Hi, I'd like you to start on a new teaching robot: a small tracked machine that runs ROS, maps a room with a lidar and sends live video over Wi-Fi. The customer is a firm that rents robot kits to colleges by the week. Their units get driven into chair legs, put down on one corner and repaired between bookings by someone with a screwdriver. They'd take 2,000 a year. Building one should cost us no more than about 300 euros, so keep money out of big tools.

It has to go in their storage crates, 350 x 270 x 340 mm inside, ready to drive, and weigh under 3.5 kg. It should do at least 0.2 m/s, climb a 10 degree ramp, turn on the spot on carpet and get over 12 mm cable covers. The whole weight on any one wheel mustn't bend anything. The lidar should see the full circle out to 8 m, ten times a second. The camera must aim 25 degrees up or down and stay where it's set. I want 30 minutes of driving per charge. Their charging shelves give 12.6 V on 5.5 x 2.1 mm barrel plugs.

The course software is written for the Raspberry Pi 4B (85 x 56 mm, holes at 58 x 49) with the 3.5 inch touch screen that plugs onto its 40-pin header, so those are fixed. Students also bolt on their own sensors with M3 screws. We assemble here and buy parts from the usual trades: moulders, foundries, turners and millers, sheet metal and stamping shops, printing services, plastics cutters, rubber and circuit board suppliers.

**Design reasoning**

**What the rental trade asks of it**

I take 3.0 kg as the working mass, or 29.4 N. Four cases size the machine:

- The ramp takes 29.4 x sin 10° = 5.1 N, shared by two tracks.
- Turning on carpet is harder. With friction of 1, a ground length of 172 mm and tracks 199 mm apart, each track must pull 29.4 x 172 / (4 x 199) = 6.4 N.
- Put down on one corner, a single wheel carries all 29.4 N.
- With both tracks jammed, both motors stall.

**Two motors end to end set the hull's width**

Each gearmotor is 61 mm long. Two in line take 122 of the 141 mm between the side plates and leave 19 mm between their ends. Staggering them, one at the front and one at the rear, would allow a hull about 74 mm wide with tracks 130 mm apart. The turning pull would then rise to 29.4 x 172 / (4 x 130) = 9.7 N a track, and the motor current to about 1.3 A, above the 1.1 A that its resettable fuse holds. The wide hull stays. With 42 mm tracks the robot is 241 mm wide.

Both sprockets sit at the rear, raised off the floor. The idlers take a wall's knocks in front; a chair leg between the tracks meets the nose plate.

**Pull and speed at the sprocket**

The sprocket has 18 teeth for a taut pitch of 9.1 mm, so one turn moves the track 164 mm and the pin circle's radius is 26.2 mm. The 45:1 motor gives 0.135 N m at 100 rpm: 0.27 m/s and 5.2 N a track. At stall, 0.59 N m gives 22.5 N. The carpet turn needs 0.17 N m and about 0.9 A, which is above the rated torque but inside the fuse's hold.

The sprocket hangs on the motor's own 4 mm shaft, 26.5 mm outside its bush. Stall pull bends the shaft with 22.5 x 26.5 = 596 N mm, or 95 MPa. An outboard bearing would spare the bush, but it would put a bracket in the way of every track change. The bush is a wearing part, whose life is to be tested.

Each sprocket is two laser-cut aluminium discs on three brass posts, running in the track's two rows of windows. A turned hexagon hub joins it to the shaft with two slotted set screws, as socket ones would need a hex key. The floor of the hub's bore stops on the shaft's end, which lines the sprocket up with the wheels without measuring.

**Ten equal wheels and a track that can be tightened**

Three road wheels, an idler and an upper roller on each side are the same part: 38 mm acetal on a 626 bearing, an M6 screw and a nylon spacer. At 20,000 wheels a year, moulding pays. One spare fits all ten places.

There are no springs. The upper roller's axle slides in a 27 mm slot to tension the track. I estimate 4.8 mm of wear before a link has to come out, which is to be tested. The track itself, with nylon links and steel pins, is a stock item, which saves us a set of moulds.

**A hull for landing on one corner**

A wheel's load acts 28 mm outside the side plate: 29.4 x 28 = 823 N mm. Over a strip as wide as the 17 mm axle boss, less its 6.4 mm hole, 1.52 mm sheet sees 202 MPa. Stainless 304 yields at about 205 MPa, which leaves no margin. The M6 axle's core sees 77 MPa.

Aluminium of the same thickness would be lighter but bend nearly three times as far, and the wheels would lean. Plain steel would rust wherever a chair leg chips the powder. A moulded hull needs the large tool that the cost aim rules out. So the hull is laser-cut, folded and powder-coated stainless: two sides, four cross plates and a flat deck.

The flanges carry hardened M3 clinch nuts, so the hull's screws go in from outside with no spanner behind them. Three more sit in the deck for the board tray's screws, and the deck's standoffs are screwed on from below: loose nuts there would need a spanner too. Rows of 3.4 mm slots take the students' own sensors.

**Three decks, spaced by what stands on them**

The battery and boards lie on the metal deck, 120 mm above the floor. The computer sits crosswise at the rear on an acrylic tray, with our driver board on its header. The driver board's power socket tops out at 154 mm. On 35 mm standoffs the next deck's underside is at 155; 30 mm ones would hit the socket.

That deck carries the lidar and the screen, which plugs down through a window onto the stack. It and the roof are laser-cut smoked acrylic: no tools, and cheap to replace. The lidar deck is 5 mm thick because it carries more and is the rearmost point; the roof is 3 mm. The lidar's adapter hangs under the lidar deck on two tapped posts, screwed from above and below, so it needs no nuts.

**Lidar under a roof**

On top, the lidar would see everything, but its turning drum would be the first thing a hand or a crate lid touches. Under the roof it has 12 mm of air above it, and the camera gets a place with a clear view. The price is four posts in the scan plane, each hiding 5 to 7 degrees, and the camera's lead behind.

**A camera set by hand**

A servo would add cost and gears for students to force. Instead, two rubber washers are squeezed 15 % between the hinge's ears, and heels on the neck stop the head at 30 degrees each way. The small head parts are moulded ABS.

**Power and leads**

The shelves' 12.6 V means three lithium cells in series. The computer's rail takes 5.1 V x 3 A, or 17 W from the pack through a 90 % converter, and the motors 0.75 A each at rated load. At 11.1 V that is some 34 W from 24 Wh, or 43 minutes. With both motors stalled the pack gives 7.4 A, so the plug and the main fuse are rated 8 A.

The motor leads rise through a rubber grommet in the deck, and the battery's lead passes through a second one. The charge socket is tied to the deck with a tie that reopens by hand; a plain one would have to be cut at every battery change. The camera's lead leaves through a moulded strain relief and drops behind the roof.

**Assembly and repair**

1. Motors and hubs go on the side plates. The cross plates join the left side, then the right side closes the hull.
2. Wheels, sprockets and tracks follow; each roller is raised and locked.
3. The deck goes on with its tray and computer, then the driver board and battery.
4. The lidar deck, screen, lidar, roof and camera finish it.

Once the track is slack, a wheel comes off with one screw and one nut, which takes a spanner inside the hull. With the power plug drawn back through its grommet and the charge socket's cable tie opened from below, the battery peels off its hook-and-loop strips and slides out forwards between the posts.

**Check against the brief**

- Crate: met. 308 x 241 mm, and 301 mm high at the camera's worst tilt, in 350 x 270 x 340.
- Mass: met. About 1.0 kg of hull, 0.8 kg of drive and 0.9 kg of all else make 2.7 kg, against 3.5.
- Speed: met, 0.27 m/s at rated load and 12 V, 0.25 at 11.1 V, against 0.2.
- Ramp: 10.3 N of rated pull against 5.1 N. The tracks' own drag is to be tested.
- Turning on carpet: to be tested. The 0.17 N m it needs is above the rated 0.135 N m, so it suits short turns only. If the motors overheat, stronger ones must replace them.
- Cable covers: 15.7 mm under the lowest axle bosses. Climbing is to be tested.
- Whole weight on one wheel: not shown, and to be tested. The plate sees 202 MPa at the axle bosses, and the slot weakens it at the upper roller. Thicker sheet or plates that spread the load have to be worked out.
- Lidar: 8 m and 10 scans a second are met by the bought unit. The full circle is missed: posts and lead hide about 27 degrees from the laser, and shade the lens beside it in five other directions, where the 8 m are to be tested. A question to the buyer: may these gaps and weak directions stay in each scan, given that the map fills in as the robot turns? If not, the lidar and the camera must change places, which leaves the drum open to hands and crate lids, and the roof must rise, as the camera needs 78 mm and has 60 mm under it.
- Camera: 30 degrees each way against 25, met. Holding while driving is to be tested.
- Live video: camera and computer have the USB link and Wi-Fi; streaming during mapping is to be tested.
- Driving time: met by calculation, 43 minutes with a new pack, against 30.
- Computer, screen and M3 mounting: met, by holes at 58 x 49 mm, the 40-pin header and 3.4 mm slots.
- Charging: plug size and voltage match. The buyer must say whether the shelves stay within the socket's 2 A.
- Repair with a screwdriver alone: missed. The axle nuts need a spanner, and must become captive. M6 clinch nuts would need holes of nearly 9 mm in the 17 mm axle bosses, and weaken them where the whole weight bends the plate. Another way to hold these nuts, and how the roller's nut slides along its slot, have to be worked out. No change named in this list is in the model below yet, and the captive axle nuts, the side plates' strength, the pricing and the buyer's answers on the lidar and the charging shelves hold up its release.
- Cost: not costed; parts and assembly must be priced against the 300 euros before release. Sheet without press tools, bought tracks, one wheel for ten places and a hand-set camera serve it.

Weak spots still open: the motor bush carries the sprocket, and needs the outboard bearing if it wears too fast; the acrylic deck meets a wall first in reverse, and needs a bumper, which isn't in the model yet; nylon spacers limit how tight the axle nuts may be, and must become metal if they creep loose; and the inner sprocket disc can turn about 3 degrees each way on its hexagon if the central screw loosens, so its thread glue is to be tested.

design.py (build123d, millimetres) builds the pieces and their assembly, and ends with product, the parts list, where each made piece names the folder of its shop programs. Its other words: bodies: what moves as one, the first standing still; joins: how the copies of a body hold; joints: a tree, each at 0 in the pose drawn; holds_by: the pair that keeps a setting, or hand, or load; stops: copies that meet at the end of a range; couples: gears, screws, belts and cables; rolls: how it runs on the floor; cables: drawn only; order: each copy with the way it comes from, and how far; show: about six seconds of the product at work; along: threaded on before the wire is fixed; in_place: wound, tied or threaded where it sits; yearly: how many are made in a year; spec: the ratings, loads, sizes and flows of such a product; drives: what moves each axis; unit: two parts of one bought reducer or screw. Part 1 of 3:

FILE: design.py
"""Tracked ROS SLAM robot: a sheet-metal hull on two link tracks, two smoked acrylic decks, a lidar, a camera and a board stack."""
from functools import cache
from itertools import pairwise
from math import acos, asin, atan2, cos, degrees, dist, pi, radians, sin, tan

from build123d import *

# x points forward, y to the left, z up.

CUT, COMMON = Mode.SUBTRACT, Mode.INTERSECT
SIDES = (1, -1)  # left, right
M25_CLEAR, M3_CLEAR, M4_CLEAR, M6_CLEAR = 2.7, 3.4, 4.5, 6.4
PITCH_OF = {2.5: 0.45, 3: 0.5, 4: 0.7, 6: 1}
CUT_PLAY = 0.4  # in laser-cut openings
DRAFT = 1
DRILL_POINT = 118
PLUG_GRIP = 0.04  # by which a plug or pin is thicker than its socket

# ---- Running gear
TRACK_Y, TRACK_W = 99.5, 42
LINKS, LINK_PITCH, PIN_PLAY = 71, 9, 0.2  # the pitch as moulded, and the play of a pin in its eye
TAUT_PITCH = LINK_PITCH + PIN_PLAY / 2  # under pull each pin bears on the far side of its eye; the loop and the sprockets are laid out to this
KNUCKLE_R, TREAD_H, PIN_D = 1.8, 3.4, 1.5  # the tread stands TREAD_H outside the pins
LINK_WINDOW_Y, LINK_WINDOW_W = 9.5, 3.8
PIN_KNUCKLES = [(-20, -17), (-12, -7), (-2, 2), (7, 12), (17, 20)]  # these grip the pin
FREE_KNUCKLES = [(-16.8, -12.2), (-6.8, -2.2), (2.2, 6.8), (12.2, 16.8)]  # these turn on the next link's pin
HORN_Y, HORN_T, HORN_H = 5.9, 1.5, 5
WHEEL_D, WHEEL_W, WHEEL_WALL = 38, 11, 2
WHEEL_RIBS, WHEEL_RIB_T, WHEEL_BORE = 6, 1.2, 14  # cored from the inner face
BEARING_BORE, BEARING_D, BEARING_W = 6, 19, 6  # 626-2Z
BEARING_PRESS, AXLE_L = 0.09, 40
BEARING_SUNK, BEAD_H, BEAD_RAMP, SEAT_CHAMFER = 2, 0.25, 0.5, 0.5  # the bearing snaps past a bead, and so lies under the wheel's face
AXLE_Z = WHEEL_D / 2 + KNUCKLE_R + TREAD_H
ROAD_WHEELS = [(x, AXLE_Z) for x in (-84, -2, 88)]
IDLER, SPROCKET = (116.5, 58), (-114, 63.5)
# The upper roller slides up its slot to tension the track. The slot takes up more than one link, so a track worn past its end is shortened by a link.
ROLLER_X, ROLLER_SLOT = -20, (70, 97)
SPACER_D, SPACER_NOSE_D, SPACER_NOSE_L = 11, 10, 0.8  # the axle nuts take 0.8 N m over their own drag: 670 N, or 14 MPa on the nylon
TEETH, TIP_R, SEAT_R, FLANK_ANGLE = 18, 28.5, 2, 32
DISC_T, DISC_GAP, POST_R = 1.9, 17, 13
DISC_WINDOW_R, DISC_WINDOW_CHORD = 19, 10
POST_ANGLE = {1: 63, -1: -13}  # where the first post of each sprocket stands
PITCH_R = TAUT_PITCH / 2 / sin(pi / TEETH)
HUB_AF, HUB_CHAMFER, HUB_FACE_R = 12.7, 0.5, 6.1
HUB_NOSE_D, HUB_NOSE_L = 10, 2  # the nose runs between the heads of the motor's screws
HUB_BORE_DEPTH, HUB_TAP, HUB_TAP_DEPTH, HUB_DRILL_DEPTH = 9, 4, 10, 13
SET_SCREW_D, SET_SCREW_Z, SET_SCREW_L, SET_SCREW_ANGLES = 3, 5.5, 5, (90, 210)

# ---- Gearmotor, 25 mm, 45:1
GEARBOX_D, GEARBOX_L, CAN_D, CAN_L, MOTOR_L, MOTOR_RATIO = 25, 21, 24.4, 31, 40, 45
BOSS_D, BOSS_H, MOTOR_HOLES, ENCODER_D = 7, 2.5, 17, 14
SHAFT_D, SHAFT_L, SHAFT_FLAT, FLAT_L = 4, 12, 3.5, 8
ENCODER_Z = -GEARBOX_L - CAN_L - 1
XH_BODY, XH_PLUG = (7, 17.4, 6.4), (15.4, 4, 6)  # JST XH, 6 pins, side entry: depth, width and height of the socket; width, height and depth of its mouth
ENCODER_T, MOTOR_LEAD_D = 1.2, 4
MOTOR_SOCKET = (18, 0, ENCODER_Z - ENCODER_T - XH_BODY[2] / 2)  # mouth of the encoder's socket

# ---- Hull: black stainless sheet
SHEET_T, BEND_R = 1.52, 2
FOLD = SHEET_T + BEND_R
HULL_Y = 72  # outer face of a side plate
INNER_Y = HULL_Y - SHEET_T
BASE_Y = INNER_Y - FOLD  # where the bends of the cross plates begin
SPACER_L = TRACK_Y + WHEEL_W / 2 - BEARING_SUNK - BEARING_W - HULL_Y
HUB_Y = INNER_Y + SHAFT_L - HUB_BORE_DEPTH  # the floor of the hub's bore stops on the shaft's end, and sets the sprocket in line with the wheels
HUB_L = TRACK_Y + DISC_GAP / 2 - HUB_Y
CLINCH_HOLE, CLINCH_SHANK, CLINCH_D, CLINCH_H = 4.2, 0.9, 6.3, 1.5  # M3 clinch nuts, hardened for stainless sheet, in every flange
DECK_Z, HOOD_Z, BELLY_Z = 120, 91.5, 46
SIDE_TOP = DECK_Z - SHEET_T - FOLD
RAIL_X, RAIL_W, RAIL_TAB_W, RAIL_TAB_L = (-129, 16), 8.7, 17.5, 16  # the flange that carries the deck
AXLE_BOSS_D = 17
# Corners of a side plate, from the top front round the nose: x, z, radius
SIDE_OUTLINE = [(RAIL_X[1], SIDE_TOP, 0), (RAIL_X[1], 113, 0), (8, 111, 3), (8, 105, 3), (32, HOOD_Z, 4), (90.5, HOOD_Z, 3), (115, 65, 0), (*IDLER, 0),
                (*ROAD_WHEELS[2], 0), (82, 21, 0), (55, 29, 20), (33, 29, 20), (4, 21, 0), (-8, 21, 0), (-33, 29, 20), (-53, 29, 20), (-78, 21, 0), (-90, 19, 0),
                (-153, 51, 5), (-153, 82.5, 3), (-104, 97.5, 1), (-109, 104.5, 1), (-132, 104.5, 3), (-132, 112, 3), (RAIL_X[0], 113.5, 0), (RAIL_X[0], SIDE_TOP, 0)]
SIDE_WINDOWS = [[(-29, 108, 1.5), (-3, 108, 3), (14, 94.5, 1), (-8, 94.5, 2), (-15, 101, 2), (-29, 104, 1.5)],
                [(-68, 71, 4), (-26, 71, 4), (-31, 54, 4), (-72, 54, 4)], [(-10, 71, 4), (30, 71, 4), (26, 54, 4), (-15, 54, 4)]]
SIDE_SPARE_HOLE = (-128, 108.5)
SCREW_DEPTH = 9.6  # of the side screws under a cross plate's outer face
HOOD_X, HOOD_BEND_X, HOOD_CORNER_Y = (27, 93), (33, 86), 61
HOOD_FLANGE = [(33, 15, 2), (76, 15, 2), (86, 8, 2)]
HOOD_HOLES = [(40, SCREW_DEPTH), (66, SCREW_DEPTH)]
HOOD_SLOTS = [((44, 9), (44, 57)), ((76, 9), (76, 57)), ((89, 31), (89, 59)), ((89, 0), (89, 19))]
NOSE_AT, NOSE_SLOPE, NOSE_BEND_X = (104.3, 76.6), 47, (-14, 15.5)
NOSE_BROW, NOSE_TIP = (-16.5, 38), (21.5, 36)  # how far out, how far to each side
NOSE_FLANGE = [(-14, 8, 2), (-10, 15, 2), (15.5, 15, 2)]
NOSE_HOLES = [(-6, SCREW_DEPTH), (7, SCREW_DEPTH)]
NOSE_SLOTS = [((-8, 0), (-8, 38)), ((0, 0), (0, 42.5)), ((8, 0), (8, 38))]
LAMP_HOLE_Y, LAMP_HOLE_D = 53.5, 8.5
BELLY_X = (48, 100)
BELLY_FLANGE = [(48, 15, 2), (92, 15, 2), (100, 8, 2)]
BELLY_HOLES = [(56, SCREW_DEPTH), (86, SCREW_DEPTH)]
BELLY_SLOTS = [(a, b) for x in (55, 74, 93) for a, b in (((x, 0), (x, 14)), ((x, 24), (x, 56)))]
TAIL_AT, TAIL_SLOPE, TAIL_L = (-152.5, 82), 17, 46
TAIL_FLANGE = [(-2.5, 12, 2), (-2.5, 21.5, 2), (19.5, 21.5, 2), (24.5, 12, 2), (TAIL_L, 9, 2)]  # clears the gearbox
TAIL_HOLES = [(3, 10.5), (16, 16.5)]
TAIL_SLOTS = [(a, b) for x in (10, 19, 28, 37) for a, b in (((x, 0), (x, 18)), ((x, 28), (x, 56)))]
DECK_X, DECK_Y, DECK_NOTCH = (-131, 18), 66.5, (2, 42)
DECK_SCREWS = [(x, s * 60.5) for s in SIDES for x in (-119, 6)]
DECK_ROW_Y, DECK_ROW_X = 60, (-86, -93, -100, -107)
DECK_SHORT_SLOT_Y = 47
DECK_SLOTS = [((-7, DECK_ROW_Y), (-50, DECK_ROW_Y)), ((-59, DECK_ROW_Y), (-80, DECK_ROW_Y)), ((-16, DECK_SHORT_SLOT_Y), (-35, DECK_SHORT_SLOT_Y)), ((-3, 34), (-50, 34)), ((-66, 34), (-72, 34)),
              ((-61, 18), (-61, 44)), ((10, 0), (10, 44)), ((-3, 0), (-50, 0))]
GROMMETS = [(-83, s * 20) for s in SIDES]  # the battery's lead on the left, the motors' on the right; their plugs pass too
GROMMET_HOLE, GROMMET_BORE, GROMMET_D, GROMMET_GROOVE, GROMMET_LIP = 20, 15, 25, 1.5, 2

# ---- Acrylic decks
STANDOFF_AF, LONG_STANDOFF, SHORT_STANDOFF, STUD_L = 4.7, 35, 25, 6
THREAD_DEPTH, TAPPED_THROUGH = 7, 20  # standoffs up to that length are tapped right through
DECK_POSTS = [(10, 44), (10, -44), (-80, 54), (DECK_ROW_X[-1], -DECK_ROW_Y)]
ROOF_POSTS = [(x, s * 45.5) for x in (-30.5, -73.5) for s in SIDES]
LIDAR_DECK_T, ROOF_T, M3_COARSE, M25_MEDIUM = 5, 3, 3.6, 2.9  # the thick deck takes the coarse clearance
LIDAR_DECK_Z = DECK_Z + LONG_STANDOFF  # underside
LIDAR_DECK_TOP = LIDAR_DECK_Z + LIDAR_DECK_T
ROOF_Z = LIDAR_DECK_TOP + SHORT_STANDOFF + LONG_STANDOFF  # underside
ROOF_TOP = ROOF_Z + ROOF_T
LIDAR_DECK_HALF = [(19, 21), (28, 21), (28, 47), (18, 63), (-7, 66.5), (-14, 60), (-31, 60), (-31, 74), (-54, 90), (-76, 74), (-76, 60), (-85, 60),
                   (-92, 71.5), (-158, 71.5), (-167, 62), (-167, 33), (-157, 30)]
WING_SLOT_X, WING_SLOT_Y = (-42.5, -62), (60, 74)
LIDAR_DECK_SLOTS = [*(((WING_SLOT_X[0], y), (WING_SLOT_X[1], y)) for y in WING_SLOT_Y), ((-1, 26), (-1, 37)), ((-68.5, 9), (-68.5, 28)), ((-51, 25), (-58, 25))]
LIDAR_DECK_HOLES = [(-35.5, 56), (-35.5, -56), *((x, y) for x in (-116, -146) for y in (-34.5, -61))]
LIDAR_LEAD_WINDOW = (-30, 25.5, 26, 8)  # x, y, length, width
POST_SLOT = 9  # the right rear post stands at the end of a slot
SCREEN_WINDOW = [(-153, 66, 2), (-100, 66, 2), (-100, 15, 2), (-109, 15, 2), (-109, 46, 3), (-153, 46, 3)]  # under the screen it narrows to the header's slot
ROOF_HALF = [(-23.5, 64), (-13.5, 69), (-13.5, 86), (-17, 89.5), (-34, 89.5), (-39, 80), (-65, 80), (-70, 89.5), (-86, 89.5), (-89.5, 86), (-89.5, 71),
             (-81.5, 65), (-81.5, 32), (-91, 28), (-91, 22), (-81.5, 18)]
ROOF_MIDDLE = -52.5
ROOF_HOLES = [(ROOF_MIDDLE + 29, 80), (ROOF_MIDDLE - 29, 80), (ROOF_MIDDLE, 75), (-87, 25), (-70, 13)]
ROOF_SLOT_Y = 30
ROOF_CHEVRON = [(0, 44), (19, 65), (14.5, 65.5), (0, 49.5), (-14.5, 65.5), (-19, 65)]
ROOF_TRIANGLE = [(0, 59), (5, 65), (-5, 65)]

# ---- Board stack, in the computer's own frame: X along its length (to the robot's right), Y toward its header (forward)
PI_CORNER, PI_L, PI_W, PI_T, PI_CORNER_R = (-157, 57.5), 85, 56, 1.4, 3
PI_HOLES = [(3.5 + x, 3.5 + y) for x in (0, 58) for y in (0, 49)]  # Raspberry Pi pattern, 58 x 49
GRID, HEADER_AT, HEADER_ROWS, HEADER_PIN = 2.54, (32.5, 52.5), 20, 0.64  # Raspberry Pi 40-pin header
HEADER_PINS = [(HEADER_AT[0] + (i - (HEADER_ROWS - 1) / 2) * GRID, HEADER_AT[1] + j * GRID / 2) for i in range(HEADER_ROWS) for j in (-1, 1)]
USB_X, USB_Y, USB_Z, USB_SHELL = 87.5, (9, 27), (5.3, 13.5), (12, 4.5)  # USB-A
TRAY_OUTLINE = [(-159, -30, 1.5), (-97, -30, 1.5), (-97, 59, 1.5), (-112, 59, 1), (-114, 57, 1), (-129, 57, 1), (-131, 59, 1), (-159, 59, 1.5)]
TRAY_T, TRAY_EAR_D = 2.5, 10
TRAY_SCREWS = [(-97, 51), (-97, -1), (-124, -32.5)]  # in ears outside the computer's outline, clear of its solder tails
PI_TAILS, PROCESSOR, PROCESSOR_W, PROCESSOR_H = 1.8, (29.3, 32.5), 15, 2.4
SINK_W, SINK_H, SINK_BASE, SINK_FINS, SINK_FIN_T = 30, 10, 2, 8, 1  # stick-on heat sink of the processor
PI_SPACER, STACK_POST, STACK_HEAD_ROOM = 3, 15, 6
PI_Z = DECK_Z + TRAY_T + PI_SPACER
DRIVER_Z = PI_Z + PI_T + STACK_POST
DRIVER_L, DRIVER_T = 65, 1.6  # Raspberry Pi HAT outline
XH_PITCH, XH_DEPTH, MOTOR_SOCKETS = 2.5, 9.2, [(55.8, 11.5), (55.8, 30.3)]  # pin 1 of each JST XH socket
# The 5.5 x 2.5 barrel socket stands back from the board's edge, so that its plug stays inside the lidar deck's rear edge
JACK_AT, JACK_FRONT, JACK_BACK, JACK_W, JACK_H, JACK_AXIS = (43, 17), 12, 1, 10, 10.5, 6
JACK_HOLES = [(3, [(0, 0)]), (2.3, [(0, -6)]), (2.5, [(s * 4.5, -7) for s in SIDES]), (1.6, [(0, -9)])]  # plus, minus, the shell's two legs, peg
POWER_STEM_Z, POWER_STEM_L, POWER_LEAD_D = 7.5, 14, 4
SWITCH_AT, SWITCH_PINS, SWITCH_LEGS, SWITCH_TRAVEL = (26, 3.2), (-2, 0, 2), (-4.1, 4.1), 2
SENSOR_AT, SENSOR_PINS, SENSOR_SOCKET_H = (10, 10), [(i * GRID, 0) for i in range(4)], 5.7
ADAPTER_SCREWS = [(WING_SLOT_X[0], -WING_SLOT_Y[0]), (-59, -WING_SLOT_Y[1])]
ADAPTER, ADAPTER_POST, ADAPTER_T = (-62.5, -39, -77.5, -56.5), 8, 1.2
ADAPTER_USB, ADAPTER_LIDAR = (ADAPTER[0], -64, -1.5), (ADAPTER[1], -71, -2.4)  # mouths of its sockets, under the board
ADAPTER_Z = LIDAR_DECK_Z - ADAPTER_POST - ADAPTER_T
BATTERY_AT, BATTERY_L, CELL_D, CELL_L, STRIP_T = (-32, 11), 70, 18.4, 65, 2
CHARGE_LEAD, POWER_LEAD, BALANCE_LEAD = (24, 0), (12, 0), (20, -2)  # where they leave the sleeve: y, z at its rear; x, z at its right end
CHARGE_D, CHARGE_AT = 11, (-14, (DECK_SHORT_SLOT_Y + DECK_ROW_Y) / 2)  # the mouth of the charge socket, which lies between two slots of the deck
TIE_X, TIE_W, TIE_T, TIE_HEAD = -25, 2.5, 1, (4.7, 5, 3.6)  # a releasable cable tie through both slots holds it; its head lies under the deck, in reach through the open hull
BATTERY_T = CELL_D + 0.6
BATTERY_Z, BATTERY_TOP = DECK_Z + STRIP_T + BATTERY_T / 2, DECK_Z + STRIP_T + BATTERY_T

# ---- Lidar, from the top of its drum down
LIDAR_X, DRUM_D, DRUM_H, BEAM_DEPTH = -33.5, 60.5, 16.5, 8.2
LIDAR_EARS = [(36.1, 18), (36.1, -18), (-40.2, 0)]
EAR_TOP, EAR_BOTTOM, LIDAR_POST, LIDAR_SLEEVE = -19.5, -28, 20, 3.5
LIDAR_MOTOR_X, LIDAR_FLOOR, LIDAR_MOTOR_END = 44.2, -24.5, -43.5
BELT_Z, BELT_D, HEAD_PULLEY, MOTOR_PULLEY = -20.5, 1.5, 48, 9.6  # pulleys at the cord's middle, 5:1
LIDAR_BEARING_Z = -22.5
LIDAR_Z = LIDAR_DECK_TOP + LIDAR_POST - EAR_BOTTOM
LIDAR_POSTS = [(LIDAR_X + x, y) for x, y in LIDAR_EARS]
LIDAR_SOCKET, LIDAR_MOTOR_PLUG = (0, 27, -28.4), (17.5, 15.5, -27.8)
END_CAP_H, END_CAP_CRIMPS = 1.5, 8  # of the scan motor
DRUM_ANGLE = 180

# ---- Camera, about its hinge: x along the view, z up
HINGE, CAMERA_TILT, TILT_RANGE = (-41, 0, ROOF_TOP + 20), 9, 30
HEAD_BACK, SEAM_X, HEAD_FRONT, HEAD_BOTTOM, HEAD_TOP, CREST_TOP = -15, 3, 26, 13, 53.5, 55
SHELL_WALL, VISOR_T, VISOR_HALF, VISOR_PLAY = 2, 1.2, 17.9, 0.1
LENS_Z, LENS_D, LENS_PLAY, MIC_Z, MIC_D = 34.4, 14, 0.7, 47.5, 2
LENS_COLLAR_D, LENS_COLLAR_X = (21, 15.8), (17.5, 21.5)  # the visor swells round the lens
# Corners of the head's left half. The shells part at the seam, and every facet leans in from it
CROWN, SHOULDER, JAW, KEEL = (SEAM_X, 15.5, HEAD_TOP), (SEAM_X, 21, 51), (SEAM_X, 21, 14.5), (SEAM_X, 19, HEAD_BOTTOM)
TEMPLE, BROW_TOP, BROW_TIP, CHEEK, CHIN, CHIN_TIP = (14.5, 18, 46.2), (16, 14.8, 53.2), (24, 0, 43.4), (10, 19.2, 34.5), (22, 16, 22), (25, 0, 23.5)
CREST, CREST_FOOT, BROW_FROM = (SEAM_X, 13.5, CREST_TOP), (SEAM_X, 15, 52.5), 38
BACK_LINE = [(-5.5, 53.3), (-12.5, 38), (-14.5, 31), (-13.5, 21.5), (-2, 13.1)]  # x, z down the back of the head


def across(a, b):
    """The facet that runs straight across the head through two points (x, z)."""
    return (a[0], 0, a[-1]), (a[0], 1, a[-1]), (b[0], 0, b[-1])


# A facet is given by three of its points
FRONT_FACETS = [across(CROWN, (23, 53.1)), (CROWN, SHOULDER, BROW_TOP), (SHOULDER, TEMPLE, BROW_TOP), (SHOULDER, JAW, CHIN), (JAW, KEEL, (22, 14, 13.4)),
                across(KEEL, (25, 13.5)), (CHIN_TIP, (25.5, 0, 13.5), CHIN), ((25.4, 1.5, 13.5), (22.2, 15.8, 17.5), (16, 15.5, 13.3))]
BROW_FACET = (BROW_TIP, (23.2, 0, 53), TEMPLE)
RECESS_FACETS = [(BROW_TIP, TEMPLE, (14, 0, 42.9)), across(CHEEK, TEMPLE), across(CHEEK, CHIN), (CHIN_TIP, CHIN, (16, 0, 24))]
VISOR_FACETS = [((22, 0, 43), (23.8, 0, 23.5), (15, 16.3, 46)), ((15, 16.3, 46), (20.2, 13.5, 23.5), (11, 18.3, 34.5))]
REAR_FACETS = [*(across(a, b) for a, b in pairwise([CROWN, *BACK_LINE, KEEL])), (CROWN, SHOULDER, (-5.5, 15, 53.3)), (SHOULDER, JAW, (-14, 20.6, 30)),
               (JAW, KEEL, (-2, 18.7, 13.1)), ((2, 21, 50.6), (-12.5, 20.6, 38), (-6.3, 19, 51.6))]
CREST_SIDE = (CREST, CREST_FOOT, (14, 13, 54.8))
FRONT_CRESTS = [[across(CREST, (15, 54.8)), CREST_SIDE, ((12.5, 13, 54.8), (19.5, 0, 54.7), (20.2, 0, 53))],  # in two tiers
                [across((SEAM_X, 54.2), (15, 54)), CREST_SIDE, ((14, 13, 54), (21.3, 0, 53.9), (21.8, 0, 53))]]
REAR_CREST = [across(CREST, (0, 54.8)), (CREST, CREST_FOOT, (0, 13, 54.8)), across((0, 54.8), (-2, 53.2))]
PILOT_D, TAPPING_CLEAR, TAPPING_WELL = 1.8, 2.4, 5  # for 2.2 tapping screws
SHELL_SCREWS, SHELL_SCREW_X, PILOT_DEPTH = [(s * 11.5, LENS_Z) for s in SIDES], -0.8, 11.5
FRONT_BOSS_D, REAR_BOSS_D, SPIGOT_D, SPIGOT_L, SPIGOT_PLAY, SENSOR_BOARD_T = 5.4, 8, 3.6, 2, 0.25, 1.2
LEAD_D, LEAD_Z, LEAD_NOTCH_W, LEAD_BOSS_D, LEAD_SEAT_X = 3.5, 18.5, 5.2, 8.5, -4.5  # the lead lies in a notch that is open to the seam
BUSH_X, BUSH_STEM_D, BUSH_FLANGE_D, BUSH_PLAY = (-12, -3), 4.5, 7.5, 0.1  # the lead's strain relief
MODULE_SOCKET, MODULE_PLUG = (SEAM_X - SENSOR_BOARD_T - 1.7, 0, LENS_Z - 9), (6.8, 2.4, 3, 1.5)  # 4 pins at 1.25: its mouth; the plug's width, height, length inside and outside
NECK_HALF, NECK_T, NECK_PLAY, NECK_DRAFT, BARREL_R = 8.5, 4.5, 0.2, 0.6, 4
COLLAR_W, COLLAR_T, NECK_FLANGE_W, NECK_FLANGE_T = 9, 2.5, 7.5, 2  # the flange lies inside the head
SADDLE, SADDLE_HOLLOW, HEEL_R, HEEL_HALF = 4.5, 5.2, 6.2, 6.2  # the neck's heels meet the saddle, that far under the hinge, at the ends of the tilt
CRADLE_Y, CRADLE_T, CRADLE_TOP, CRADLE_PLAY = 7.2, 1.4, -3, 0.1  # the barrel's ends drop into two cradles, which line it up for the hinge screw
WASHER_D, WASHER_T, WASHER_GRIP, WASHER_SUNK, WASHER_GAP = 6, 2, 0.1, 1.2, 0.5  # rubber, pressed into the neck; the ears squeeze them by 15 % to keep the tilt
EAR_Y, EAR_T, EAR_R, EAR_FLARE, EAR_LEAN = NECK_HALF + WASHER_GAP, 4, 4.8, 0.7, 0.07
EAR_NOTCH, EAR_LEAD_IN = 2, 20  # the lead-in slopes that many degrees, from the washer's rim up
HINGE_HEAD_Y, HINGE_HEAD_ROOM, HINGE_NUT_Y, HINGE_NUT_ROOM = 11.3, 5.4, 10.6, 5.2
FOOT_X, FOOT_Y, FOOT_TOP, FOOT_LIP, FOOT_WALL, FOOT_EDGE_R = (-11.5, 20.5), 15, -6.5, -20.5, 2, 2.5
FOOT_SIDE_R, FOOT_LIP_R, FOOT_BACK = 0.6, 1.5, -15.5  # blends of the top's side edges and the lip's corners; lower edge of the back wall
FOOT_WINDOW_X, FOOT_WINDOW_TOP, FOOT_WEB = (-8.5, 11), -9, 1.4  # a web parts the two windows
SOLE_X, SOLE_Y, SOLE_Z, PAD_T = (-7.5, 12.5), 12, -19, 1


# ======== Features that many pieces share

def block(x0, x1, y0, y1, z0, z1, mode=Mode.ADD):
    with Locations(((x0 + x1) / 2, (y0 + y1) / 2, (z0 + z1) / 2)):
        Box(abs(x1 - x0), abs(y1 - y0), abs(z1 - z0), mode=mode)


def rods(d, z0, z1, spots=((0, 0),), mode=Mode.ADD, on=Plane.XY):
    with Locations([on * Pos(x, y, (z0 + z1) / 2) for x, y in spots]):
        Cylinder(d / 2, abs(z1 - z0), mode=mode)


def cones(d, z0, z1, spots=((0, 0),), mode=Mode.ADD, on=Plane.XY):
    """Drafted pins: d across at z0, narrowing toward z1."""
    ends = d / 2, d / 2 - abs(z1 - z0) * tan(radians(DRAFT))
    with Locations([on * Pos(x, y, (z0 + z1) / 2) for x, y in spots]):
        Cone(*(ends if z1 > z0 else ends[::-1]), abs(z1 - z0), mode=mode)


def profile(corners, on=Plane.XY):
    """A polygon; a corner's third number is its radius."""
    points = [c[:2] for c in corners]
    if sum(a[0] * b[1] - a[1] * b[0] for a, b in pairwise(points + points[:1])) < 0:
        points.reverse()
    with BuildSketch(on) as sketch:
        Polygon(*points, align=None)
        for x, y, *radius in corners:
            if radius and radius[0]:
                fillet(sketch.vertices().sort_by_distance((x, y, 0))[0], radius[0])
    return sketch.sketch


def turn(corners, mode=Mode.ADD):
    """Revolves a profile of (radius, z) about Z."""
    revolve(profile(corners, Plane.XZ), Axis.Z, mode=mode)


def holes(d, spots):
    with Locations(*spots):
        Circle(d / 2, mode=CUT)


def slots(ends, width=M3_CLEAR):
    for a, b in ends:
        SlotCenterPoint(((a[0] + b[0]) / 2, (a[1] + b[1]) / 2), b, width, mode=CUT)


def both_sides(ends):
    """Slots of the left half with their mirror images; one that starts on the middle runs across it."""
    flip = lambda p: (p[0], -p[1])
    return [pair for a, b in ends for pair in ([(a, b)] if a[1] == b[1] == 0 else [(flip(b), b)] if a[1] == 0 else [(a, b), (flip(a), flip(b))])]


def mirrored(half):
    return [*half, *((x, -y, *rest) for x, y, *rest in reversed(half))]


def hexagon(af, z=0):
    with BuildSketch(Plane.XY.offset(z)) as sketch:
        RegularPolygon(af / 2, 6, major_radius=False)
    return sketch.sketch


def at(point, z_dir=(0, 0, 1), x_dir=None):
    z_dir = Vector(z_dir)
    return Location(Plane(point, x_dir or ((1, 0, 0) if abs(z_dir.X) < 0.9 else (0, 1, 0)), z_dir))


# ======== The track's path

def heading(pin, centre, radius, hand):
    """The way from a pin along the tangent to a wheel; hand is 1 where the track turns left."""
    return atan2(centre[1] - pin[1], centre[0] - pin[0]) - hand * asin(min(1, radius / dist(pin, centre)))


def wrap(pin, way, wheels, hand, count):
    """The pins of count links drawn taut round the wheels (centre, radius), one after the other."""
    pins, k = [pin], 0
    for _ in range(count):
        swing = [(hand * (heading(pin, *wheel, hand) - way) + pi) % (2 * pi) for wheel in wheels[k:k + 2]]
        if dist(pin, wheels[k][0]) < wheels[k][1] + TAUT_PITCH and swing[-1] < swing[0]:
            k += 1
        way = heading(pin, *wheels[k], hand)
        pin = (pin[0] + TAUT_PITCH * cos(way), pin[1] + TAUT_PITCH * sin(way))
        pins.append(pin)
    return pins


def root(miss, low, high):
    for _ in range(40):
        middle = (low + high) / 2
        low, high = (middle, high) if (miss(middle) > 0) == (miss(low) > 0) else (low, middle)
    return low


def lay_track(to_sprocket=15, on_sprocket=7):
    """All pins of a track, which seats in the sprocket's teeth, and the height of the roller that draws it taut."""
    run = WHEEL_D / 2 + KNUCKLE_R
    rear = lambda x, count: wrap((x, TREAD_H), pi, [(ROAD_WHEELS[0], run), (SPROCKET, PITCH_R * cos(pi / TEETH))], -1, count)
    start = root(lambda x: dist(rear(x, to_sprocket)[-1], SPROCKET) - PITCH_R, -13, -7)
    back = rear(start, to_sprocket + on_sprocket)
    front = lambda z: wrap(back[0], 0, [(ROAD_WHEELS[2], run), (IDLER, run), ((ROLLER_X, z), run), (back[-1], 0)], 1, LINKS - len(back))
    height = root(lambda z: dist(front(z)[-1], back[-1]) - TAUT_PITCH, *ROLLER_SLOT)
    return front(height) + back[:0:-1], height, degrees(atan2(back[-1][1] - SPROCKET[1], back[-1][0] - SPROCKET[0]))


TRACK_PINS, ROLLER_Z, TOOTH_PHASE = lay_track()
FREE_WHEELS = [*ROAD_WHEELS, IDLER, (ROLLER_X, ROLLER_Z)]

# ======== Where things stand

AXLES = [at((x, 0, z), (0, s, 0)) for s in SIDES for x, z in FREE_WHEELS]  # on the middle plane, Z outward
MOTORS = [at((SPROCKET[0], s * INNER_Y, SPROCKET[1]), (0, s, 0)) for s in SIDES]
TOOTH_ANGLE = 360 / TEETH
DRIVE_AXES = [at((SPROCKET[0], 0, SPROCKET[1]), (0, s, 0)) * Rot(Z=-s * (TOOTH_PHASE + TOOTH_ANGLE * round((POST_ANGLE[s] - TOOTH_PHASE) / TOOTH_ANGLE))) for s in SIDES]
SPROCKET_POSTS = [(POST_R * cos(radians(a)), POST_R * sin(radians(a))) for a in (0, 120, 240)]
HOOD_PLACE = at((0, 0, HOOD_Z), (0, 0, -1))
NOSE_PLACE = Pos(NOSE_AT[0], 0, NOSE_AT[1]) * Rot(Y=NOSE_SLOPE) * Rot(X=180)
BELLY_PLACE = Pos(0, 0, BELLY_Z)
TAIL_PLACE = Pos(TAIL_AT[0], 0, TAIL_AT[1]) * Rot(Y=-TAIL_SLOPE) * Rot(X=180)
HULL_SCREWS = [(p.X, p.Z) for place, spots in ((HOOD_PLACE, HOOD_HOLES), (NOSE_PLACE, NOSE_HOLES), (BELLY_PLACE, BELLY_HOLES), (TAIL_PLACE, TAIL_HOLES))
               for p in ((place * Pos(x, 0, depth)).position for x, depth in spots)]
STACK = Pos(*PI_CORNER) * Rot(Z=-90)
PI_PLACE, DRIVER_PLACE, DRIVER_TOP = STACK * Pos(Z=PI_Z), STACK * Pos(Z=DRIVER_Z), STACK * Pos(Z=DRIVER_Z + DRIVER_T)
STACK_POSTS = [tuple((STACK * Pos(x, y)).position)[:2] for x, y in PI_HOLES]
ADAPTER_PLACE = Pos(Z=ADAPTER_Z)
BATTERY_PLACE = Pos(*BATTERY_AT, BATTERY_Z)
LIDAR_PLACE = Pos(LIDAR_X, 0, LIDAR_Z)
FOOT_PLACE = Pos(HINGE)
HEAD_PLACE = FOOT_PLACE * Rot(Y=-CAMERA_TILT)


# ======== Hull

def flange(x0, x1, y, corners, spots):
    """The bend and flange that rise from a plate's edge at y, toward +y; corners and the clinch nuts' spots are (x, height over the plate's outer face)."""
    with BuildPart() as fold:
        with BuildSketch(Plane.YZ.offset(x0)):
            with Locations((y, FOLD)):
                Circle(FOLD)
                Circle(BEND_R, mode=CUT)
                Rectangle(FOLD, FOLD, align=(Align.MIN, Align.MAX), mode=COMMON)
        extrude(amount=x1 - x0)
        with BuildSketch(Plane.XZ.offset(-y - FOLD)):
            add(profile([(x0, FOLD), *corners, (x1, FOLD)]))
            holes(CLINCH_HOLE, spots)
        extrude(amount=SHEET_T)
    return fold.part


def cross_plate(face, bend_x, corners, spots):
    """A plate between the sides, with a flange at each of them."""
    side = flange(*bend_x, BASE_Y, corners, spots)
    with BuildPart() as plate:
        extrude(face, SHEET_T)
        add(side)
        mirror(side, Plane.XZ)
    return plate.part


@cache
def make_left_side_plate():
    rear, front = RAIL_X
    rail = [(rear, RAIL_TAB_W, 2), (rear + RAIL_TAB_L, RAIL_TAB_W, 2), (rear + RAIL_TAB_L, RAIL_W, 1), (front - RAIL_TAB_L, RAIL_W, 1),
            (front - RAIL_TAB_L, RAIL_TAB_W, 2), (front, RAIL_TAB_W, 2)]
    with BuildPart() as plate:
        with BuildSketch():
            add(profile(SIDE_OUTLINE))
            with Locations(*ROAD_WHEELS[:2]):
                Circle(AXLE_BOSS_D / 2)
            SlotCenterPoint((Vector(IDLER) + Vector(ROAD_WHEELS[2])) / 2, IDLER, AXLE_BOSS_D)
            for window in SIDE_WINDOWS:
                add(profile(window), mode=CUT)
            holes(M6_CLEAR, [*ROAD_WHEELS, IDLER])
            slots([[(ROLLER_X, z) for z in ROLLER_SLOT]], M6_CLEAR)
            holes(BOSS_D + CUT_PLAY, [SPROCKET])
            holes(M3_CLEAR, [*HULL_SCREWS, SIDE_SPARE_HOLE, *((SPROCKET[0], SPROCKET[1] + s * MOTOR_HOLES / 2) for s in SIDES)])
        extrude(amount=SHEET_T)
        add(flange(rear, front, SIDE_TOP, rail, [(x, HULL_Y - y) for x, y in DECK_SCREWS if y > 0]))
    return plate.part


def make_right_side_plate():
    left = make_left_side_plate()
    with BuildPart() as plate:
        mirror(left, Plane.YZ)
    return plate.part


def make_hood_plate():
    with BuildSketch() as face:
        add(profile(mirrored([(HOOD_X[0], HOOD_CORNER_Y, 2), (HOOD_BEND_X[0], BASE_Y), (HOOD_BEND_X[1], BASE_Y), (HOOD_X[1], HOOD_CORNER_Y, 2)])))
        slots(both_sides(HOOD_SLOTS))
    return cross_plate(face.sketch, HOOD_BEND_X, HOOD_FLANGE, HOOD_HOLES)


def make_nose_plate():
    top, bottom = NOSE_BEND_X
    half = [(NOSE_BROW[0], NOSE_BROW[1], 2), (top, NOSE_BROW[1] + 3, 2), (top, BASE_Y), (bottom, BASE_Y), (bottom, NOSE_TIP[1], 10)]
    with BuildSketch() as face:
        add(profile([*half, (NOSE_TIP[0], 0, 10), *mirrored(half)[len(half):]]))
        slots(both_sides(NOSE_SLOTS))
        holes(LAMP_HOLE_D, [(0, s * LAMP_HOLE_Y) for s in SIDES])
    return cross_plate(face.sketch, NOSE_BEND_X, NOSE_FLANGE, NOSE_HOLES)


def make_belly_plate():
    with BuildSketch() as face:
        add(profile(mirrored([(x, BASE_Y) for x in BELLY_X])))
        slots(both_sides(BELLY_SLOTS))
    return cross_plate(face.sketch, BELLY_X, BELLY_FLANGE, BELLY_HOLES)


def make_tail_plate():
    with BuildSketch() as face:
        add(profile(mirrored([(0, BASE_Y), (TAIL_L, BASE_Y)])))
        slots(both_sides(TAIL_SLOTS))
    return cross_plate(face.sketch, (0, TAIL_L), TAIL_FLANGE, TAIL_HOLES)


def make_deck_plate():
    rear, front = DECK_X
    with BuildPart() as deck:
        with BuildSketch():
            add(profile(mirrored([(rear, DECK_Y, 3), (front, DECK_Y, 3), (front, DECK_NOTCH[1], 0.8), (front - DECK_NOTCH[0], DECK_NOTCH[1], 0.8)])))
            slots(both_sides(DECK_SLOTS))
            holes(M3_CLEAR, [*DECK_SCREWS, DECK_POSTS[2], *((x, s * DECK_ROW_Y) for x in DECK_ROW_X for s in SIDES)])
            holes(CLINCH_HOLE, TRAY_SCREWS)
            holes(STACK_HEAD_ROOM, [p for p in STACK_POSTS if p[0] > rear])  # room for the heads of the stack's front screws
            holes(GROMMET_HOLE, GROMMETS)
        extrude(amount=SHEET_T)
    return deck.part


# ======== Acrylic plates

def make_lidar_deck():
    x, y, length, width = LIDAR_LEAD_WINDOW
    post_x, post_y = DECK_POSTS[3]
    with BuildPart() as deck:
        with BuildSketch():
            add(profile(mirrored([(*p, 1) for p in LIDAR_DECK_HALF])))
            slots([*both_sides(LIDAR_DECK_SLOTS), ((post_x, post_y), (post_x, post_y + POST_SLOT))], M3_COARSE)
            holes(M3_COARSE, [*DECK_POSTS[:3], *ROOF_POSTS, *LIDAR_POSTS, *LIDAR_DECK_HOLES])
            with Locations((x, y), (x, -y)):
                RectangleRounded(length, width, 1.5, mode=CUT)
            add(profile(SCREEN_WINDOW), mode=CUT)
        extrude(amount=LIDAR_DECK_T)
    return deck.part


def make_roof_plate():
    with BuildPart() as roof:
        with BuildSketch():
            add(profile(mirrored([(*p, 1.5) for p in ROOF_HALF])))
            holes(M3_CLEAR, [*mirrored(ROOF_HOLES), *ROOF_POSTS[2:]])
            slots(both_sides([((ROOF_POSTS[0][0], ROOF_SLOT_Y), ROOF_POSTS[0])]))
            for s in SIDES:
                for window in (ROOF_CHEVRON, ROOF_TRIANGLE):
                    add(profile([(ROOF_MIDDLE + x, s * y, 0.5) for x, y in window]), mode=CUT)
        extrude(amount=ROOF_T)
    return roof.part


def make_board_tray():
    with BuildPart() as tray:
        with BuildSketch():
            add(profile(TRAY_OUTLINE))
            with Locations(*TRAY_SCREWS):
                Circle(TRAY_EAR_D / 2)
            holes(M25_MEDIUM, STACK_POSTS)
            holes(M3_CLEAR, TRAY_SCREWS)
        extrude(amount=TRAY_T)
    return tray.part


# ======== Running gear

def bearing_seat():
    """Radius and z from the wheel's face inward: lead-in, bead, ramp on the bearing's rounded edge, and seat."""
    seat, bead, face = (BEARING_D - BEARING_PRESS) / 2, BEARING_D / 2 - BEAD_H, WHEEL_W - BEARING_SUNK
    return [(bead + SEAT_CHAMFER, WHEEL_W), (bead, WHEEL_W - 2 * SEAT_CHAMFER), (bead, face - 0.1 + BEAD_RAMP), (seat, face - 0.1), (seat, face - BEARING_W)]


def make_wheel():
    """Z runs from the inner face to the outer; the bearing is pressed in from outside, past a bead and down to its shoulder."""
    r, seat, lean = WHEEL_D / 2, (BEARING_D - BEARING_PRESS) / 2, tan(radians(DRAFT / 2 + 0.1))
    shoulder, ceiling = WHEEL_W - BEARING_SUNK - BEARING_W, WHEEL_W - WHEEL_WALL
    floor, hub, rim = shoulder - WHEEL_WALL, seat + WHEEL_WALL - SEAT_CHAMFER / 2, r - WHEEL_WALL
    with BuildPart() as wheel:
        turn([(r, 0), (r - WHEEL_W * lean, WHEEL_W, 0.8), *bearing_seat(), (WHEEL_BORE / 2, shoulder),
              (WHEEL_BORE / 2, floor), (hub, floor, 1), (hub + ceiling * lean, ceiling, 0.8), (rim - ceiling * lean, ceiling, 0.8), (rim, 0)])
        with BuildSketch(Plane.XY.offset(ceiling + 0.5)):
            with PolarLocations((hub + rim) / 2, WHEEL_RIBS):
                Rectangle(rim - hub + WHEEL_WALL, WHEEL_RIB_T)
        extrude(amount=shoulder - ceiling, taper=DRAFT)
    return wheel.part


def make_wheel_spacer():
    """Its nose bears on the bearing's inner ring only."""
    r, bore, lean = SPACER_D / 2, M6_CLEAR / 2 - 0.1, SPACER_L * tan(radians(DRAFT / 2 + 0.05))
    with BuildPart() as spacer:
        turn([(bore + lean + 0.3, 0), (r + lean / 2, 0), (r - lean / 2, SPACER_L - SPACER_NOSE_L), (SPACER_NOSE_D / 2, SPACER_L), (bore, SPACER_L), (bore + lean, 0.3)])
    return spacer.part


def sprocket_disc(middle):
    lean = radians(FLANK_ANGLE)
    foot = (PITCH_R - SEAT_R * sin(lean), SEAT_R * cos(lean))
    gap = profile(mirrored([foot, (foot[0] + 3.5, foot[1] + 3.5 * tan(lean))]))
    with BuildSketch() as window:
        Circle(DISC_WINDOW_R)
        split(bisect_by=Plane.YZ.offset(DISC_WINDOW_CHORD))
        fillet(window.vertices().group_by(Axis.X)[0], 1.5)
    with BuildPart() as disc:
        with BuildSketch():
            Circle(TIP_R)
            with PolarLocations(PITCH_R, TEETH):
                Circle(SEAT_R, mode=CUT)
            with PolarLocations(0, TEETH):
                add(gap, mode=CUT)
            with PolarLocations(0, len(SPROCKET_POSTS), 60):
                add(window.sketch, mode=CUT)
            holes(M3_CLEAR, SPROCKET_POSTS)
            add(middle, mode=CUT)
        extrude(amount=DISC_T)
    return disc.part


def make_outer_sprocket_disc():
    with BuildSketch() as screw_hole:
        Circle(M4_CLEAR / 2)
    return sprocket_disc(screw_hole.sketch)


def make_inner_sprocket_disc():
    """The hub's hexagon drives this disc, and the posts carry the torque on to the outer one."""
    return sprocket_disc(hexagon(HUB_AF + CUT_PLAY))


def make_sprocket_hub():
    point = lambda d: d / 2 / tan(radians(DRILL_POINT / 2))
    bore, nose, tap, core = SHAFT_D / 2, HUB_NOSE_D / 2, HUB_TAP / 2, (HUB_TAP - PITCH_OF[HUB_TAP]) / 2
    end, corner = HUB_FACE_R, HUB_AF / 2 + 1.3
    with BuildPart() as hub:
        turn([(0, HUB_BORE_DEPTH), (bore, HUB_BORE_DEPTH), (bore, HUB_CHAMFER), (bore + HUB_CHAMFER, 0), (nose - HUB_CHAMFER, 0), (nose, HUB_CHAMFER), (nose, HUB_NOSE_L, 0.4),
              (end, HUB_NOSE_L), (corner, HUB_NOSE_L + corner - end), (corner, HUB_L - corner + end), (end, HUB_L), (tap + HUB_CHAMFER, HUB_L),
              (tap, HUB_L - HUB_CHAMFER), (tap, HUB_L - HUB_TAP_DEPTH), (core, HUB_L - HUB_TAP_DEPTH), (core, HUB_L - HUB_DRILL_DEPTH),
              (0, HUB_L - HUB_DRILL_DEPTH - point(2 * core))])
        extrude(hexagon(HUB_AF), HUB_L, mode=COMMON)
        for angle in SET_SCREW_ANGLES:
            rods(SET_SCREW_D, 0, HUB_AF, [(0, SET_SCREW_Z)], CUT, Plane.YZ.rotated((0, 0, angle)))
    return hub.part


def track_link():
    """One link with its pin: X along the track, Z toward the ground."""
    half, r = LINK_PITCH / 2, KNUCKLE_R
    edge, crown = half - r - 0.25, TREAD_H - 0.4
    with BuildPart() as link:
        block(-edge, edge, -TRACK_W / 2, TRACK_W / 2, -r, 0.2)
        for y0, y1 in PIN_KNUCKLES:
            block(-half, 0, y0, y1, -r, 0.2)
        for s in SIDES:
            block(-half, half, s * (LINK_WINDOW_Y - LINK_WINDOW_W / 2), s * (LINK_WINDOW_Y + LINK_WINDOW_W / 2), -r, r, CUT)
            horn = profile([(-2.2, -r), (2.2, -r), (1.1, -r - HORN_H), (-1.1, -r - HORN_H)], Plane.XZ.offset(-s * (HORN_Y + HORN_T / 2)))
            extrude(horn, HORN_T / 2, both=True)
        for y0, y1 in PIN_KNUCKLES:
            rods(2 * r, -y1, -y0, [(-half, 0)], on=Plane.XZ)
        for y0, y1 in FREE_KNUCKLES:
            rods(2 * r, -y1, -y0, [(half, 0)], on=Plane.XZ)
            extrude(profile([(0, -r), (half, -r), (half + 0.7, 2.2), (half - 1.5, 2.2), (0, 0.2)], Plane.XZ.offset(-y1)), y1 - y0)
            for y in (y0 + 0.7, y1):  # ribs that run up to the grouser
                extrude(profile([(-edge, 0.2), (half - 1.5, 0.2), (half - 1.5, crown), (1, 1.4), (-edge, 0.8)], Plane.XZ.offset(-y)), 0.7)
        block(half - 1.5, half + 0.7, FREE_KNUCKLES[0][0], FREE_KNUCKLES[-1][1], 2, crown)
        for y in (-12, -7, -2.5, 2.5, 7, 12):  # chevron cleats
            lean = 0.6 if y > 0 else -0.6
            extrude(profile([(half - 1.5, y + lean - 0.45), (half + 0.7, y - lean - 0.45), (half + 0.7, y - lean + 0.45), (half - 1.5, y + lean + 0.45)], Plane.XY.offset(crown)), 0.4)
        rods(PIN_D, -TRACK_W / 2, TRACK_W / 2, [(-half, 0)], CUT, Plane.XZ)
        rods(PIN_D + PIN_PLAY, -TRACK_W / 2, TRACK_W / 2, [(half, 0)], CUT, Plane.XZ)
        rods(PIN_D, PIN_KNUCKLES[0][0] + 0.5, PIN_KNUCKLES[-1][1] - 0.5, [(-half, 0)], on=Plane.XZ)  # the steel pin
    return link.part


def make_track():
    link = Pos(X=(LINK_PITCH - TAUT_PITCH) / 2) * track_link()
    return Compound([at(((a[0] + b[0]) / 2, 0, (a[1] + b[1]) / 2), (b[1] - a[1], 0, a[0] - b[0]), (a[0] - b[0], 0, a[1] - b[1])) * link
                     for a, b in pairwise(TRACK_PINS + TRACK_PINS[:1])])


# ======== Gearmotor: its face on z = 0, the shaft along +z

def make_gearmotor():
    r, can, back = GEARBOX_D / 2, CAN_D / 2, -GEARBOX_L
    with BuildPart() as case:
        turn([(SHAFT_D / 2, BOSS_H), (BOSS_D / 2, BOSS_H), (BOSS_D / 2, 0), (r, 0, 0.4), (r, back), (can, back), (can, back - CAN_L), (can - 1, back - CAN_L),
              (can - 1, ENCODER_Z), (1.02, ENCODER_Z), (1.02, ENCODER_Z + 3), (can - 1, ENCODER_Z + 3), (can - 1, back - 22), (8.3, back - 22), (8.3, back - 4),
              (can - 1, back - 4), (can - 1, back - 1.5), (1.02, back - 1.5), (1.02, back + 1), (r - 0.8, back + 1), (r - 0.8, -4.5), (SHAFT_D / 2, -4.5)])  # inside
        rods(3, -4.5, 0, [(0, s * MOTOR_HOLES / 2) for s in SIDES], CUT)
        rods(1.5, back + 1, -4.5, [(s * 7, 0) for s in SIDES])  # pins and blanks of the spur stages
        for x, d, z in ((7, 9, -19), (-7, 9, -15), (7, 9, -11), (-7, 3.6, -8)):
            rods(d, z, z + 2.5, [(x, 0)])
    return case.part


def make_gearmotor_shaft():
    r = SHAFT_D / 2 - 0.01
    with BuildPart() as shaft:
        turn([(0, SHAFT_L), (r - 0.3, SHAFT_L), (r, SHAFT_L - 0.3), (r, -4.7), (5, -4.7), (5, -8), (r, -8), (r, 5.3 - GEARBOX_L), (0, 5.3 - GEARBOX_L)])
        block(SHAFT_FLAT - SHAFT_D / 2, SHAFT_D, -SHAFT_D, SHAFT_D, SHAFT_L - FLAT_L, SHAFT_L, CUT)
    return shaft.part


def make_gearmotor_rotor():
    """Pinion, armature, commutator and the encoder's magnet disc."""
    back, end = -GEARBOX_L, -GEARBOX_L - MOTOR_L
    with BuildPart() as rotor:
        rods(2, end, back + 5)
        rods(4.4, back + 1.2, back + 5)
        rods(15.8, back - 22, back - 4)
        rods(6, ENCODER_Z + 3.2, back - 22)
        rods(ENCODER_D, end, end + 4)
    return rotor.part


def xh_housing(x, y, z, up):
    """A JST XH socket whose mouth looks toward +x; up points away from its board."""
    (depth, width, height), (mouth_w, mouth_h, mouth_l) = XH_BODY, XH_PLUG
    block(x - depth, x, y - width / 2, y + width / 2, z - height / 2, z + height / 2)
    block(x - mouth_l, x, y - mouth_w / 2, y + mouth_w / 2, z - mouth_h / 2, z + mouth_h / 2, CUT)
    block(x - mouth_l, x, y - 5.5, y - 4.5, z, z + up * height / 2, CUT)  # key


def make_encoder_board():
    x, _, z = MOTOR_SOCKET
    back, half = ENCODER_Z - ENCODER_T, XH_BODY[1] / 2
    with BuildPart() as board:
        rods(CAN_D, back, ENCODER_Z)
        block(0, x - 2, -half, half, back, ENCODER_Z)
        rods(4, back, ENCODER_Z, mode=CUT)
        for s in SIDES:  # Hall sensors
            block(-8, -4, s * 6.5, s * 8, ENCODER_Z - 6, back)
        xh_housing(x, 0, z, -1)
    return board.part


# ======== Lidar: the top of its drum on z = 0

def pear(drum_r, nose_r, z, nose_x=LIDAR_MOTOR_X):
    lean = acos((drum_r - nose_r) / nose_x)
    with BuildSketch(Plane.XY.offset(z)) as outline:
        add(profile(mirrored([(drum_r * cos(lean), drum_r * sin(lean)), (nose_x + nose_r * cos(lean), nose_r * sin(lean))])))
        Circle(drum_r)
        with Locations((nose_x, 0)):
            Circle(nose_r)
    return outline.sketch

def make_lidar_frame():
    top = -DRUM_H - 0.5
    with BuildPart() as frame:
        extrude(pear(28.3, 12.6, LIDAR_FLOOR), top - LIDAR_FLOOR)
        fillet(frame.edges().group_by(Axis.Z)[-1], 0.8)
        extrude(pear(26.8, 11.1, LIDAR_FLOOR + 1.5), top - LIDAR_FLOOR - 2.7, mode=CUT)  # room of the belt
        rods(53, top - 2, top, mode=CUT)
        rods(25, LIDAR_FLOOR, LIDAR_BEARING_Z + 7)  # spigot of the bearing, with the light path through it
        rods(28, LIDAR_FLOOR, LIDAR_BEARING_Z)
        rods(18, LIDAR_FLOOR, LIDAR_BEARING_Z + 7, mode=CUT)
        rods(6.4, LIDAR_FLOOR, LIDAR_FLOOR + 1.5, [(LIDAR_MOTOR_X, 0)], CUT)
        extrude(profile(mirrored([(LIDAR_EARS[2][0], 4.6), (-26.5, 7.5)]), Plane.XY.offset(LIDAR_FLOOR + 1)), 3)
        rods(9.6, EAR_BOTTOM, EAR_TOP, LIDAR_EARS)
        rods(3.2, EAR_BOTTOM, EAR_TOP, LIDAR_EARS, CUT)
        rods(6.4, EAR_TOP, top, LIDAR_EARS, CUT)
    return frame.part


def make_lidar_head():
    r, groove, seat = DRUM_D / 2, HEAD_PULLEY / 2 - BELT_D / 2, LIDAR_BEARING_Z
    with BuildPart() as head:
        turn([(0, 0), (r - 0.5, 0, 1.5), (r, -DRUM_H), (groove + 1.2, -DRUM_H), (groove + 1.2, BELT_Z + 1.3), (groove, BELT_Z + 0.8), (groove, BELT_Z - 0.8),
              (groove + 1.2, BELT_Z - 1.3), (groove + 1.2, seat), (18.5, seat), (18.5, seat + 7), (17, seat + 7), (17, seat + 8.5), (r - 1.6, seat + 8.5),
              (r - 2, -1.5), (0, -1.5)])
        with BuildSketch(Plane.YZ.offset(12)):
            with Locations((-13, -BEAM_DEPTH)):
                Circle(4)  # laser
            with Locations((12.5, -BEAM_DEPTH)):
                SlotOverall(15, 8)  # lens
        extrude(amount=r, mode=CUT)
        with Locations((0, 0, -0.6)), PolarLocations(16.5, 3, 45):
            Cylinder(1.9, 0.6, align=(Align.CENTER, Align.CENTER, Align.MIN), mode=CUT)
    return head.part


def make_lidar_optics():
    """The laser, the lens and the board with the line sensor, and the three screws of the cap."""
    floor = LIDAR_BEARING_Z + 8.5
    with BuildPart() as optics:
        rods(50, floor, floor + 1)
        block(-2, 8, -18, 19, floor + 1, -3)
        rods(6, 8, 23, [(-13, -BEAM_DEPTH)], on=Plane.YZ)
        rods(7.5, 8, 21, [(12.5, -BEAM_DEPTH)], on=Plane.YZ)
        with Locations((0, 0, -0.6)), PolarLocations(16.5, 3, 45):
            Cylinder(1.6, 0.5, align=(Align.CENTER, Align.CENTER, Align.MIN))
    return optics.part


def make_lidar_board():
    x, y, z = LIDAR_SOCKET
    with BuildPart() as board:
        rods(56, LIDAR_FLOOR - 1.5, LIDAR_FLOOR)
        block(x - 6, x + 6, y - 7.5, y, z - 2.4, z + 2.4)  # JST PH socket
        block(x - 4.9, x + 4.9, y - 5, y, z - 1.7, z + 1.7, CUT)
    return board.part


def make_lidar_motor_plug():
    """The two-pin plug of the motor's leads, in its socket under the board."""
    x, y, z = LIDAR_MOTOR_PLUG
    with BuildPart() as plug:
        block(x - 5.5, x - 1.5, y - 2.8, y + 2.8, z - 1.8, LIDAR_FLOOR - 1.5)
        block(x - 1.5, x, y - 2.1, y + 2.1, z - 1.4, z + 1.4)
    return plug.part


def make_lidar_motor():
    r = CAN_D / 2
    with BuildPart() as motor:
        turn([(1.02, LIDAR_FLOOR + 1.5), (3.2, LIDAR_FLOOR + 1.5), (3.2, LIDAR_FLOOR), (r, LIDAR_FLOOR, 1), (r, LIDAR_MOTOR_END, 0.5), (0, LIDAR_MOTOR_END),
              (0, LIDAR_MOTOR_END + 2), (8, LIDAR_MOTOR_END + 2), (8, LIDAR_FLOOR - 2), (1.02, LIDAR_FLOOR - 2)])
        seam = LIDAR_MOTOR_END + END_CAP_H
        turn([(r - 0.25, seam), (r + 0.25, seam - 0.3), (r + 0.25, seam + 0.3)], CUT)
        with Locations((0, 0, LIDAR_MOTOR_END)), PolarLocations(r, END_CAP_CRIMPS, 180 / END_CAP_CRIMPS):
            Box(1.2, 2, END_CAP_H, mode=CUT)
    return motor.part


def make_lidar_rotor():
    groove = MOTOR_PULLEY / 2 - BELT_D / 2
    with BuildPart() as rotor:
        turn([(0, BELT_Z + 1.8), (groove + 1.2, BELT_Z + 1.8), (groove + 1.2, BELT_Z + 1.3), (groove, BELT_Z + 0.8), (groove, BELT_Z - 0.8), (groove + 1.2, BELT_Z - 1.3),
              (groove + 1.2, BELT_Z - 2.2), (0, BELT_Z - 2.2)])
        rods(2, LIDAR_MOTOR_END + 2.2, BELT_Z)
        rods(15, LIDAR_MOTOR_END + 6, LIDAR_FLOOR - 4)
    return rotor.part


def make_lidar_belt():
    path = pear(HEAD_PULLEY / 2, MOTOR_PULLEY / 2, BELT_Z).faces()[0].outer_wire()
    with BuildPart() as belt:
        with BuildSketch(Plane(path @ 0, z_dir=path % 0)):
            Circle(BELT_D / 2)
        sweep(path=path)
    return belt.part


# ======== Camera

def faceted(facets, inset=0, x=(-20, 40), z=(0, 60), inside=(0, 0, LENS_Z)):
    """The left half of a body that is bounded by facets, each moved inward by inset."""
    with BuildPart() as body:
        block(*x, 0, 30, *z)
        for corners in facets:
            a, b, c = map(Vector, corners)
            normal = (b - a).cross(c - a).normalized()
            outward = normal if normal.dot(a - Vector(inside)) > 0 else -normal
            split(bisect_by=Plane(a - outward * inset, z_dir=outward), keep=Keep.BOTTOM)
    return body.part


def recess(grown):
    return faceted(RECESS_FACETS, -grown, inside=(HEAD_FRONT, 0, LENS_Z))


def front_half(inset):
    """The front shell's left half, solid: its outside, or with inset the room in it."""
    with BuildPart() as hollow:
        add(recess(inset))
        add(faceted(VISOR_FACETS, VISOR_T + inset), mode=CUT)
    with BuildPart() as beyond_brow:
        block(SEAM_X, 40, 0, 30, BROW_FROM, 60)
        add(faceted([BROW_FACET], inset), mode=CUT)
    with BuildPart() as half:
        add(faceted(FRONT_FACETS, inset, (SEAM_X, 40)))
        add(beyond_brow.part, mode=CUT)
        add(hollow.part, mode=CUT)
    return half.part


def whole(*halves):
    with BuildPart() as body:
        for half in halves:
            add(half)
        mirror(about=Plane.XZ)
    return body.part


def neck_slot():
    block(SEAM_X - (NECK_T + NECK_PLAY) / 2, SEAM_X + (NECK_T + NECK_PLAY) / 2, -NECK_HALF - NECK_PLAY, NECK_HALF + NECK_PLAY, 0, HEAD_BOTTOM + SHELL_WALL + 0.5, CUT)


@cache
def front_shell_skin():
    return whole(front_half(0), *(faceted(tier, x=(SEAM_X, 40), z=(CREST_FOOT[2], 60)) for tier in FRONT_CRESTS))


@cache
def rear_shell_skin():
    with BuildPart() as skin:
        add(whole(faceted(REAR_FACETS, x=(-20, SEAM_X)), faceted(REAR_CREST, x=(-20, SEAM_X), z=(CREST_FOOT[2], 60))))
        cones(TAPPING_WELL + 0.2, HEAD_BACK, SHELL_SCREW_X, SHELL_SCREWS, CUT, Plane.YZ)  # wells of the screws
    return skin.part


def make_camera_front_shell():
    with BuildPart() as room:
        add(whole(front_half(SHELL_WALL)))
        cones(FRONT_BOSS_D, CHIN[0], SEAM_X, SHELL_SCREWS, CUT, Plane.YZ)  # bosses
    with BuildPart() as shell:
        add(front_shell_skin())
        add(room.part, mode=CUT)
        cones(SPIGOT_D, SEAM_X, SEAM_X - SPIGOT_L, SHELL_SCREWS, on=Plane.YZ)  # spigots that locate the sensor board and the rear shell
        cones(PILOT_D, SEAM_X - SPIGOT_L, SEAM_X - SPIGOT_L + PILOT_DEPTH, SHELL_SCREWS, CUT, Plane.YZ)
        add(lens_bore(), mode=CUT)
        rods(MIC_D, TEMPLE[0], HEAD_FRONT, [(0, MIC_Z)], CUT, Plane.YZ)
        neck_slot()
    return shell.part


def lead_notch(play=0):
    """Round at its top, open below, and drafted from the seam back."""
    with BuildPart() as notch:
        with BuildSketch(Plane.YZ.offset(SEAM_X)):
            SlotCenterPoint((0, HEAD_BOTTOM), (0, LEAD_Z), LEAD_NOTCH_W - play)
        extrude(amount=HEAD_BACK - SEAM_X, taper=DRAFT)
    return notch.part
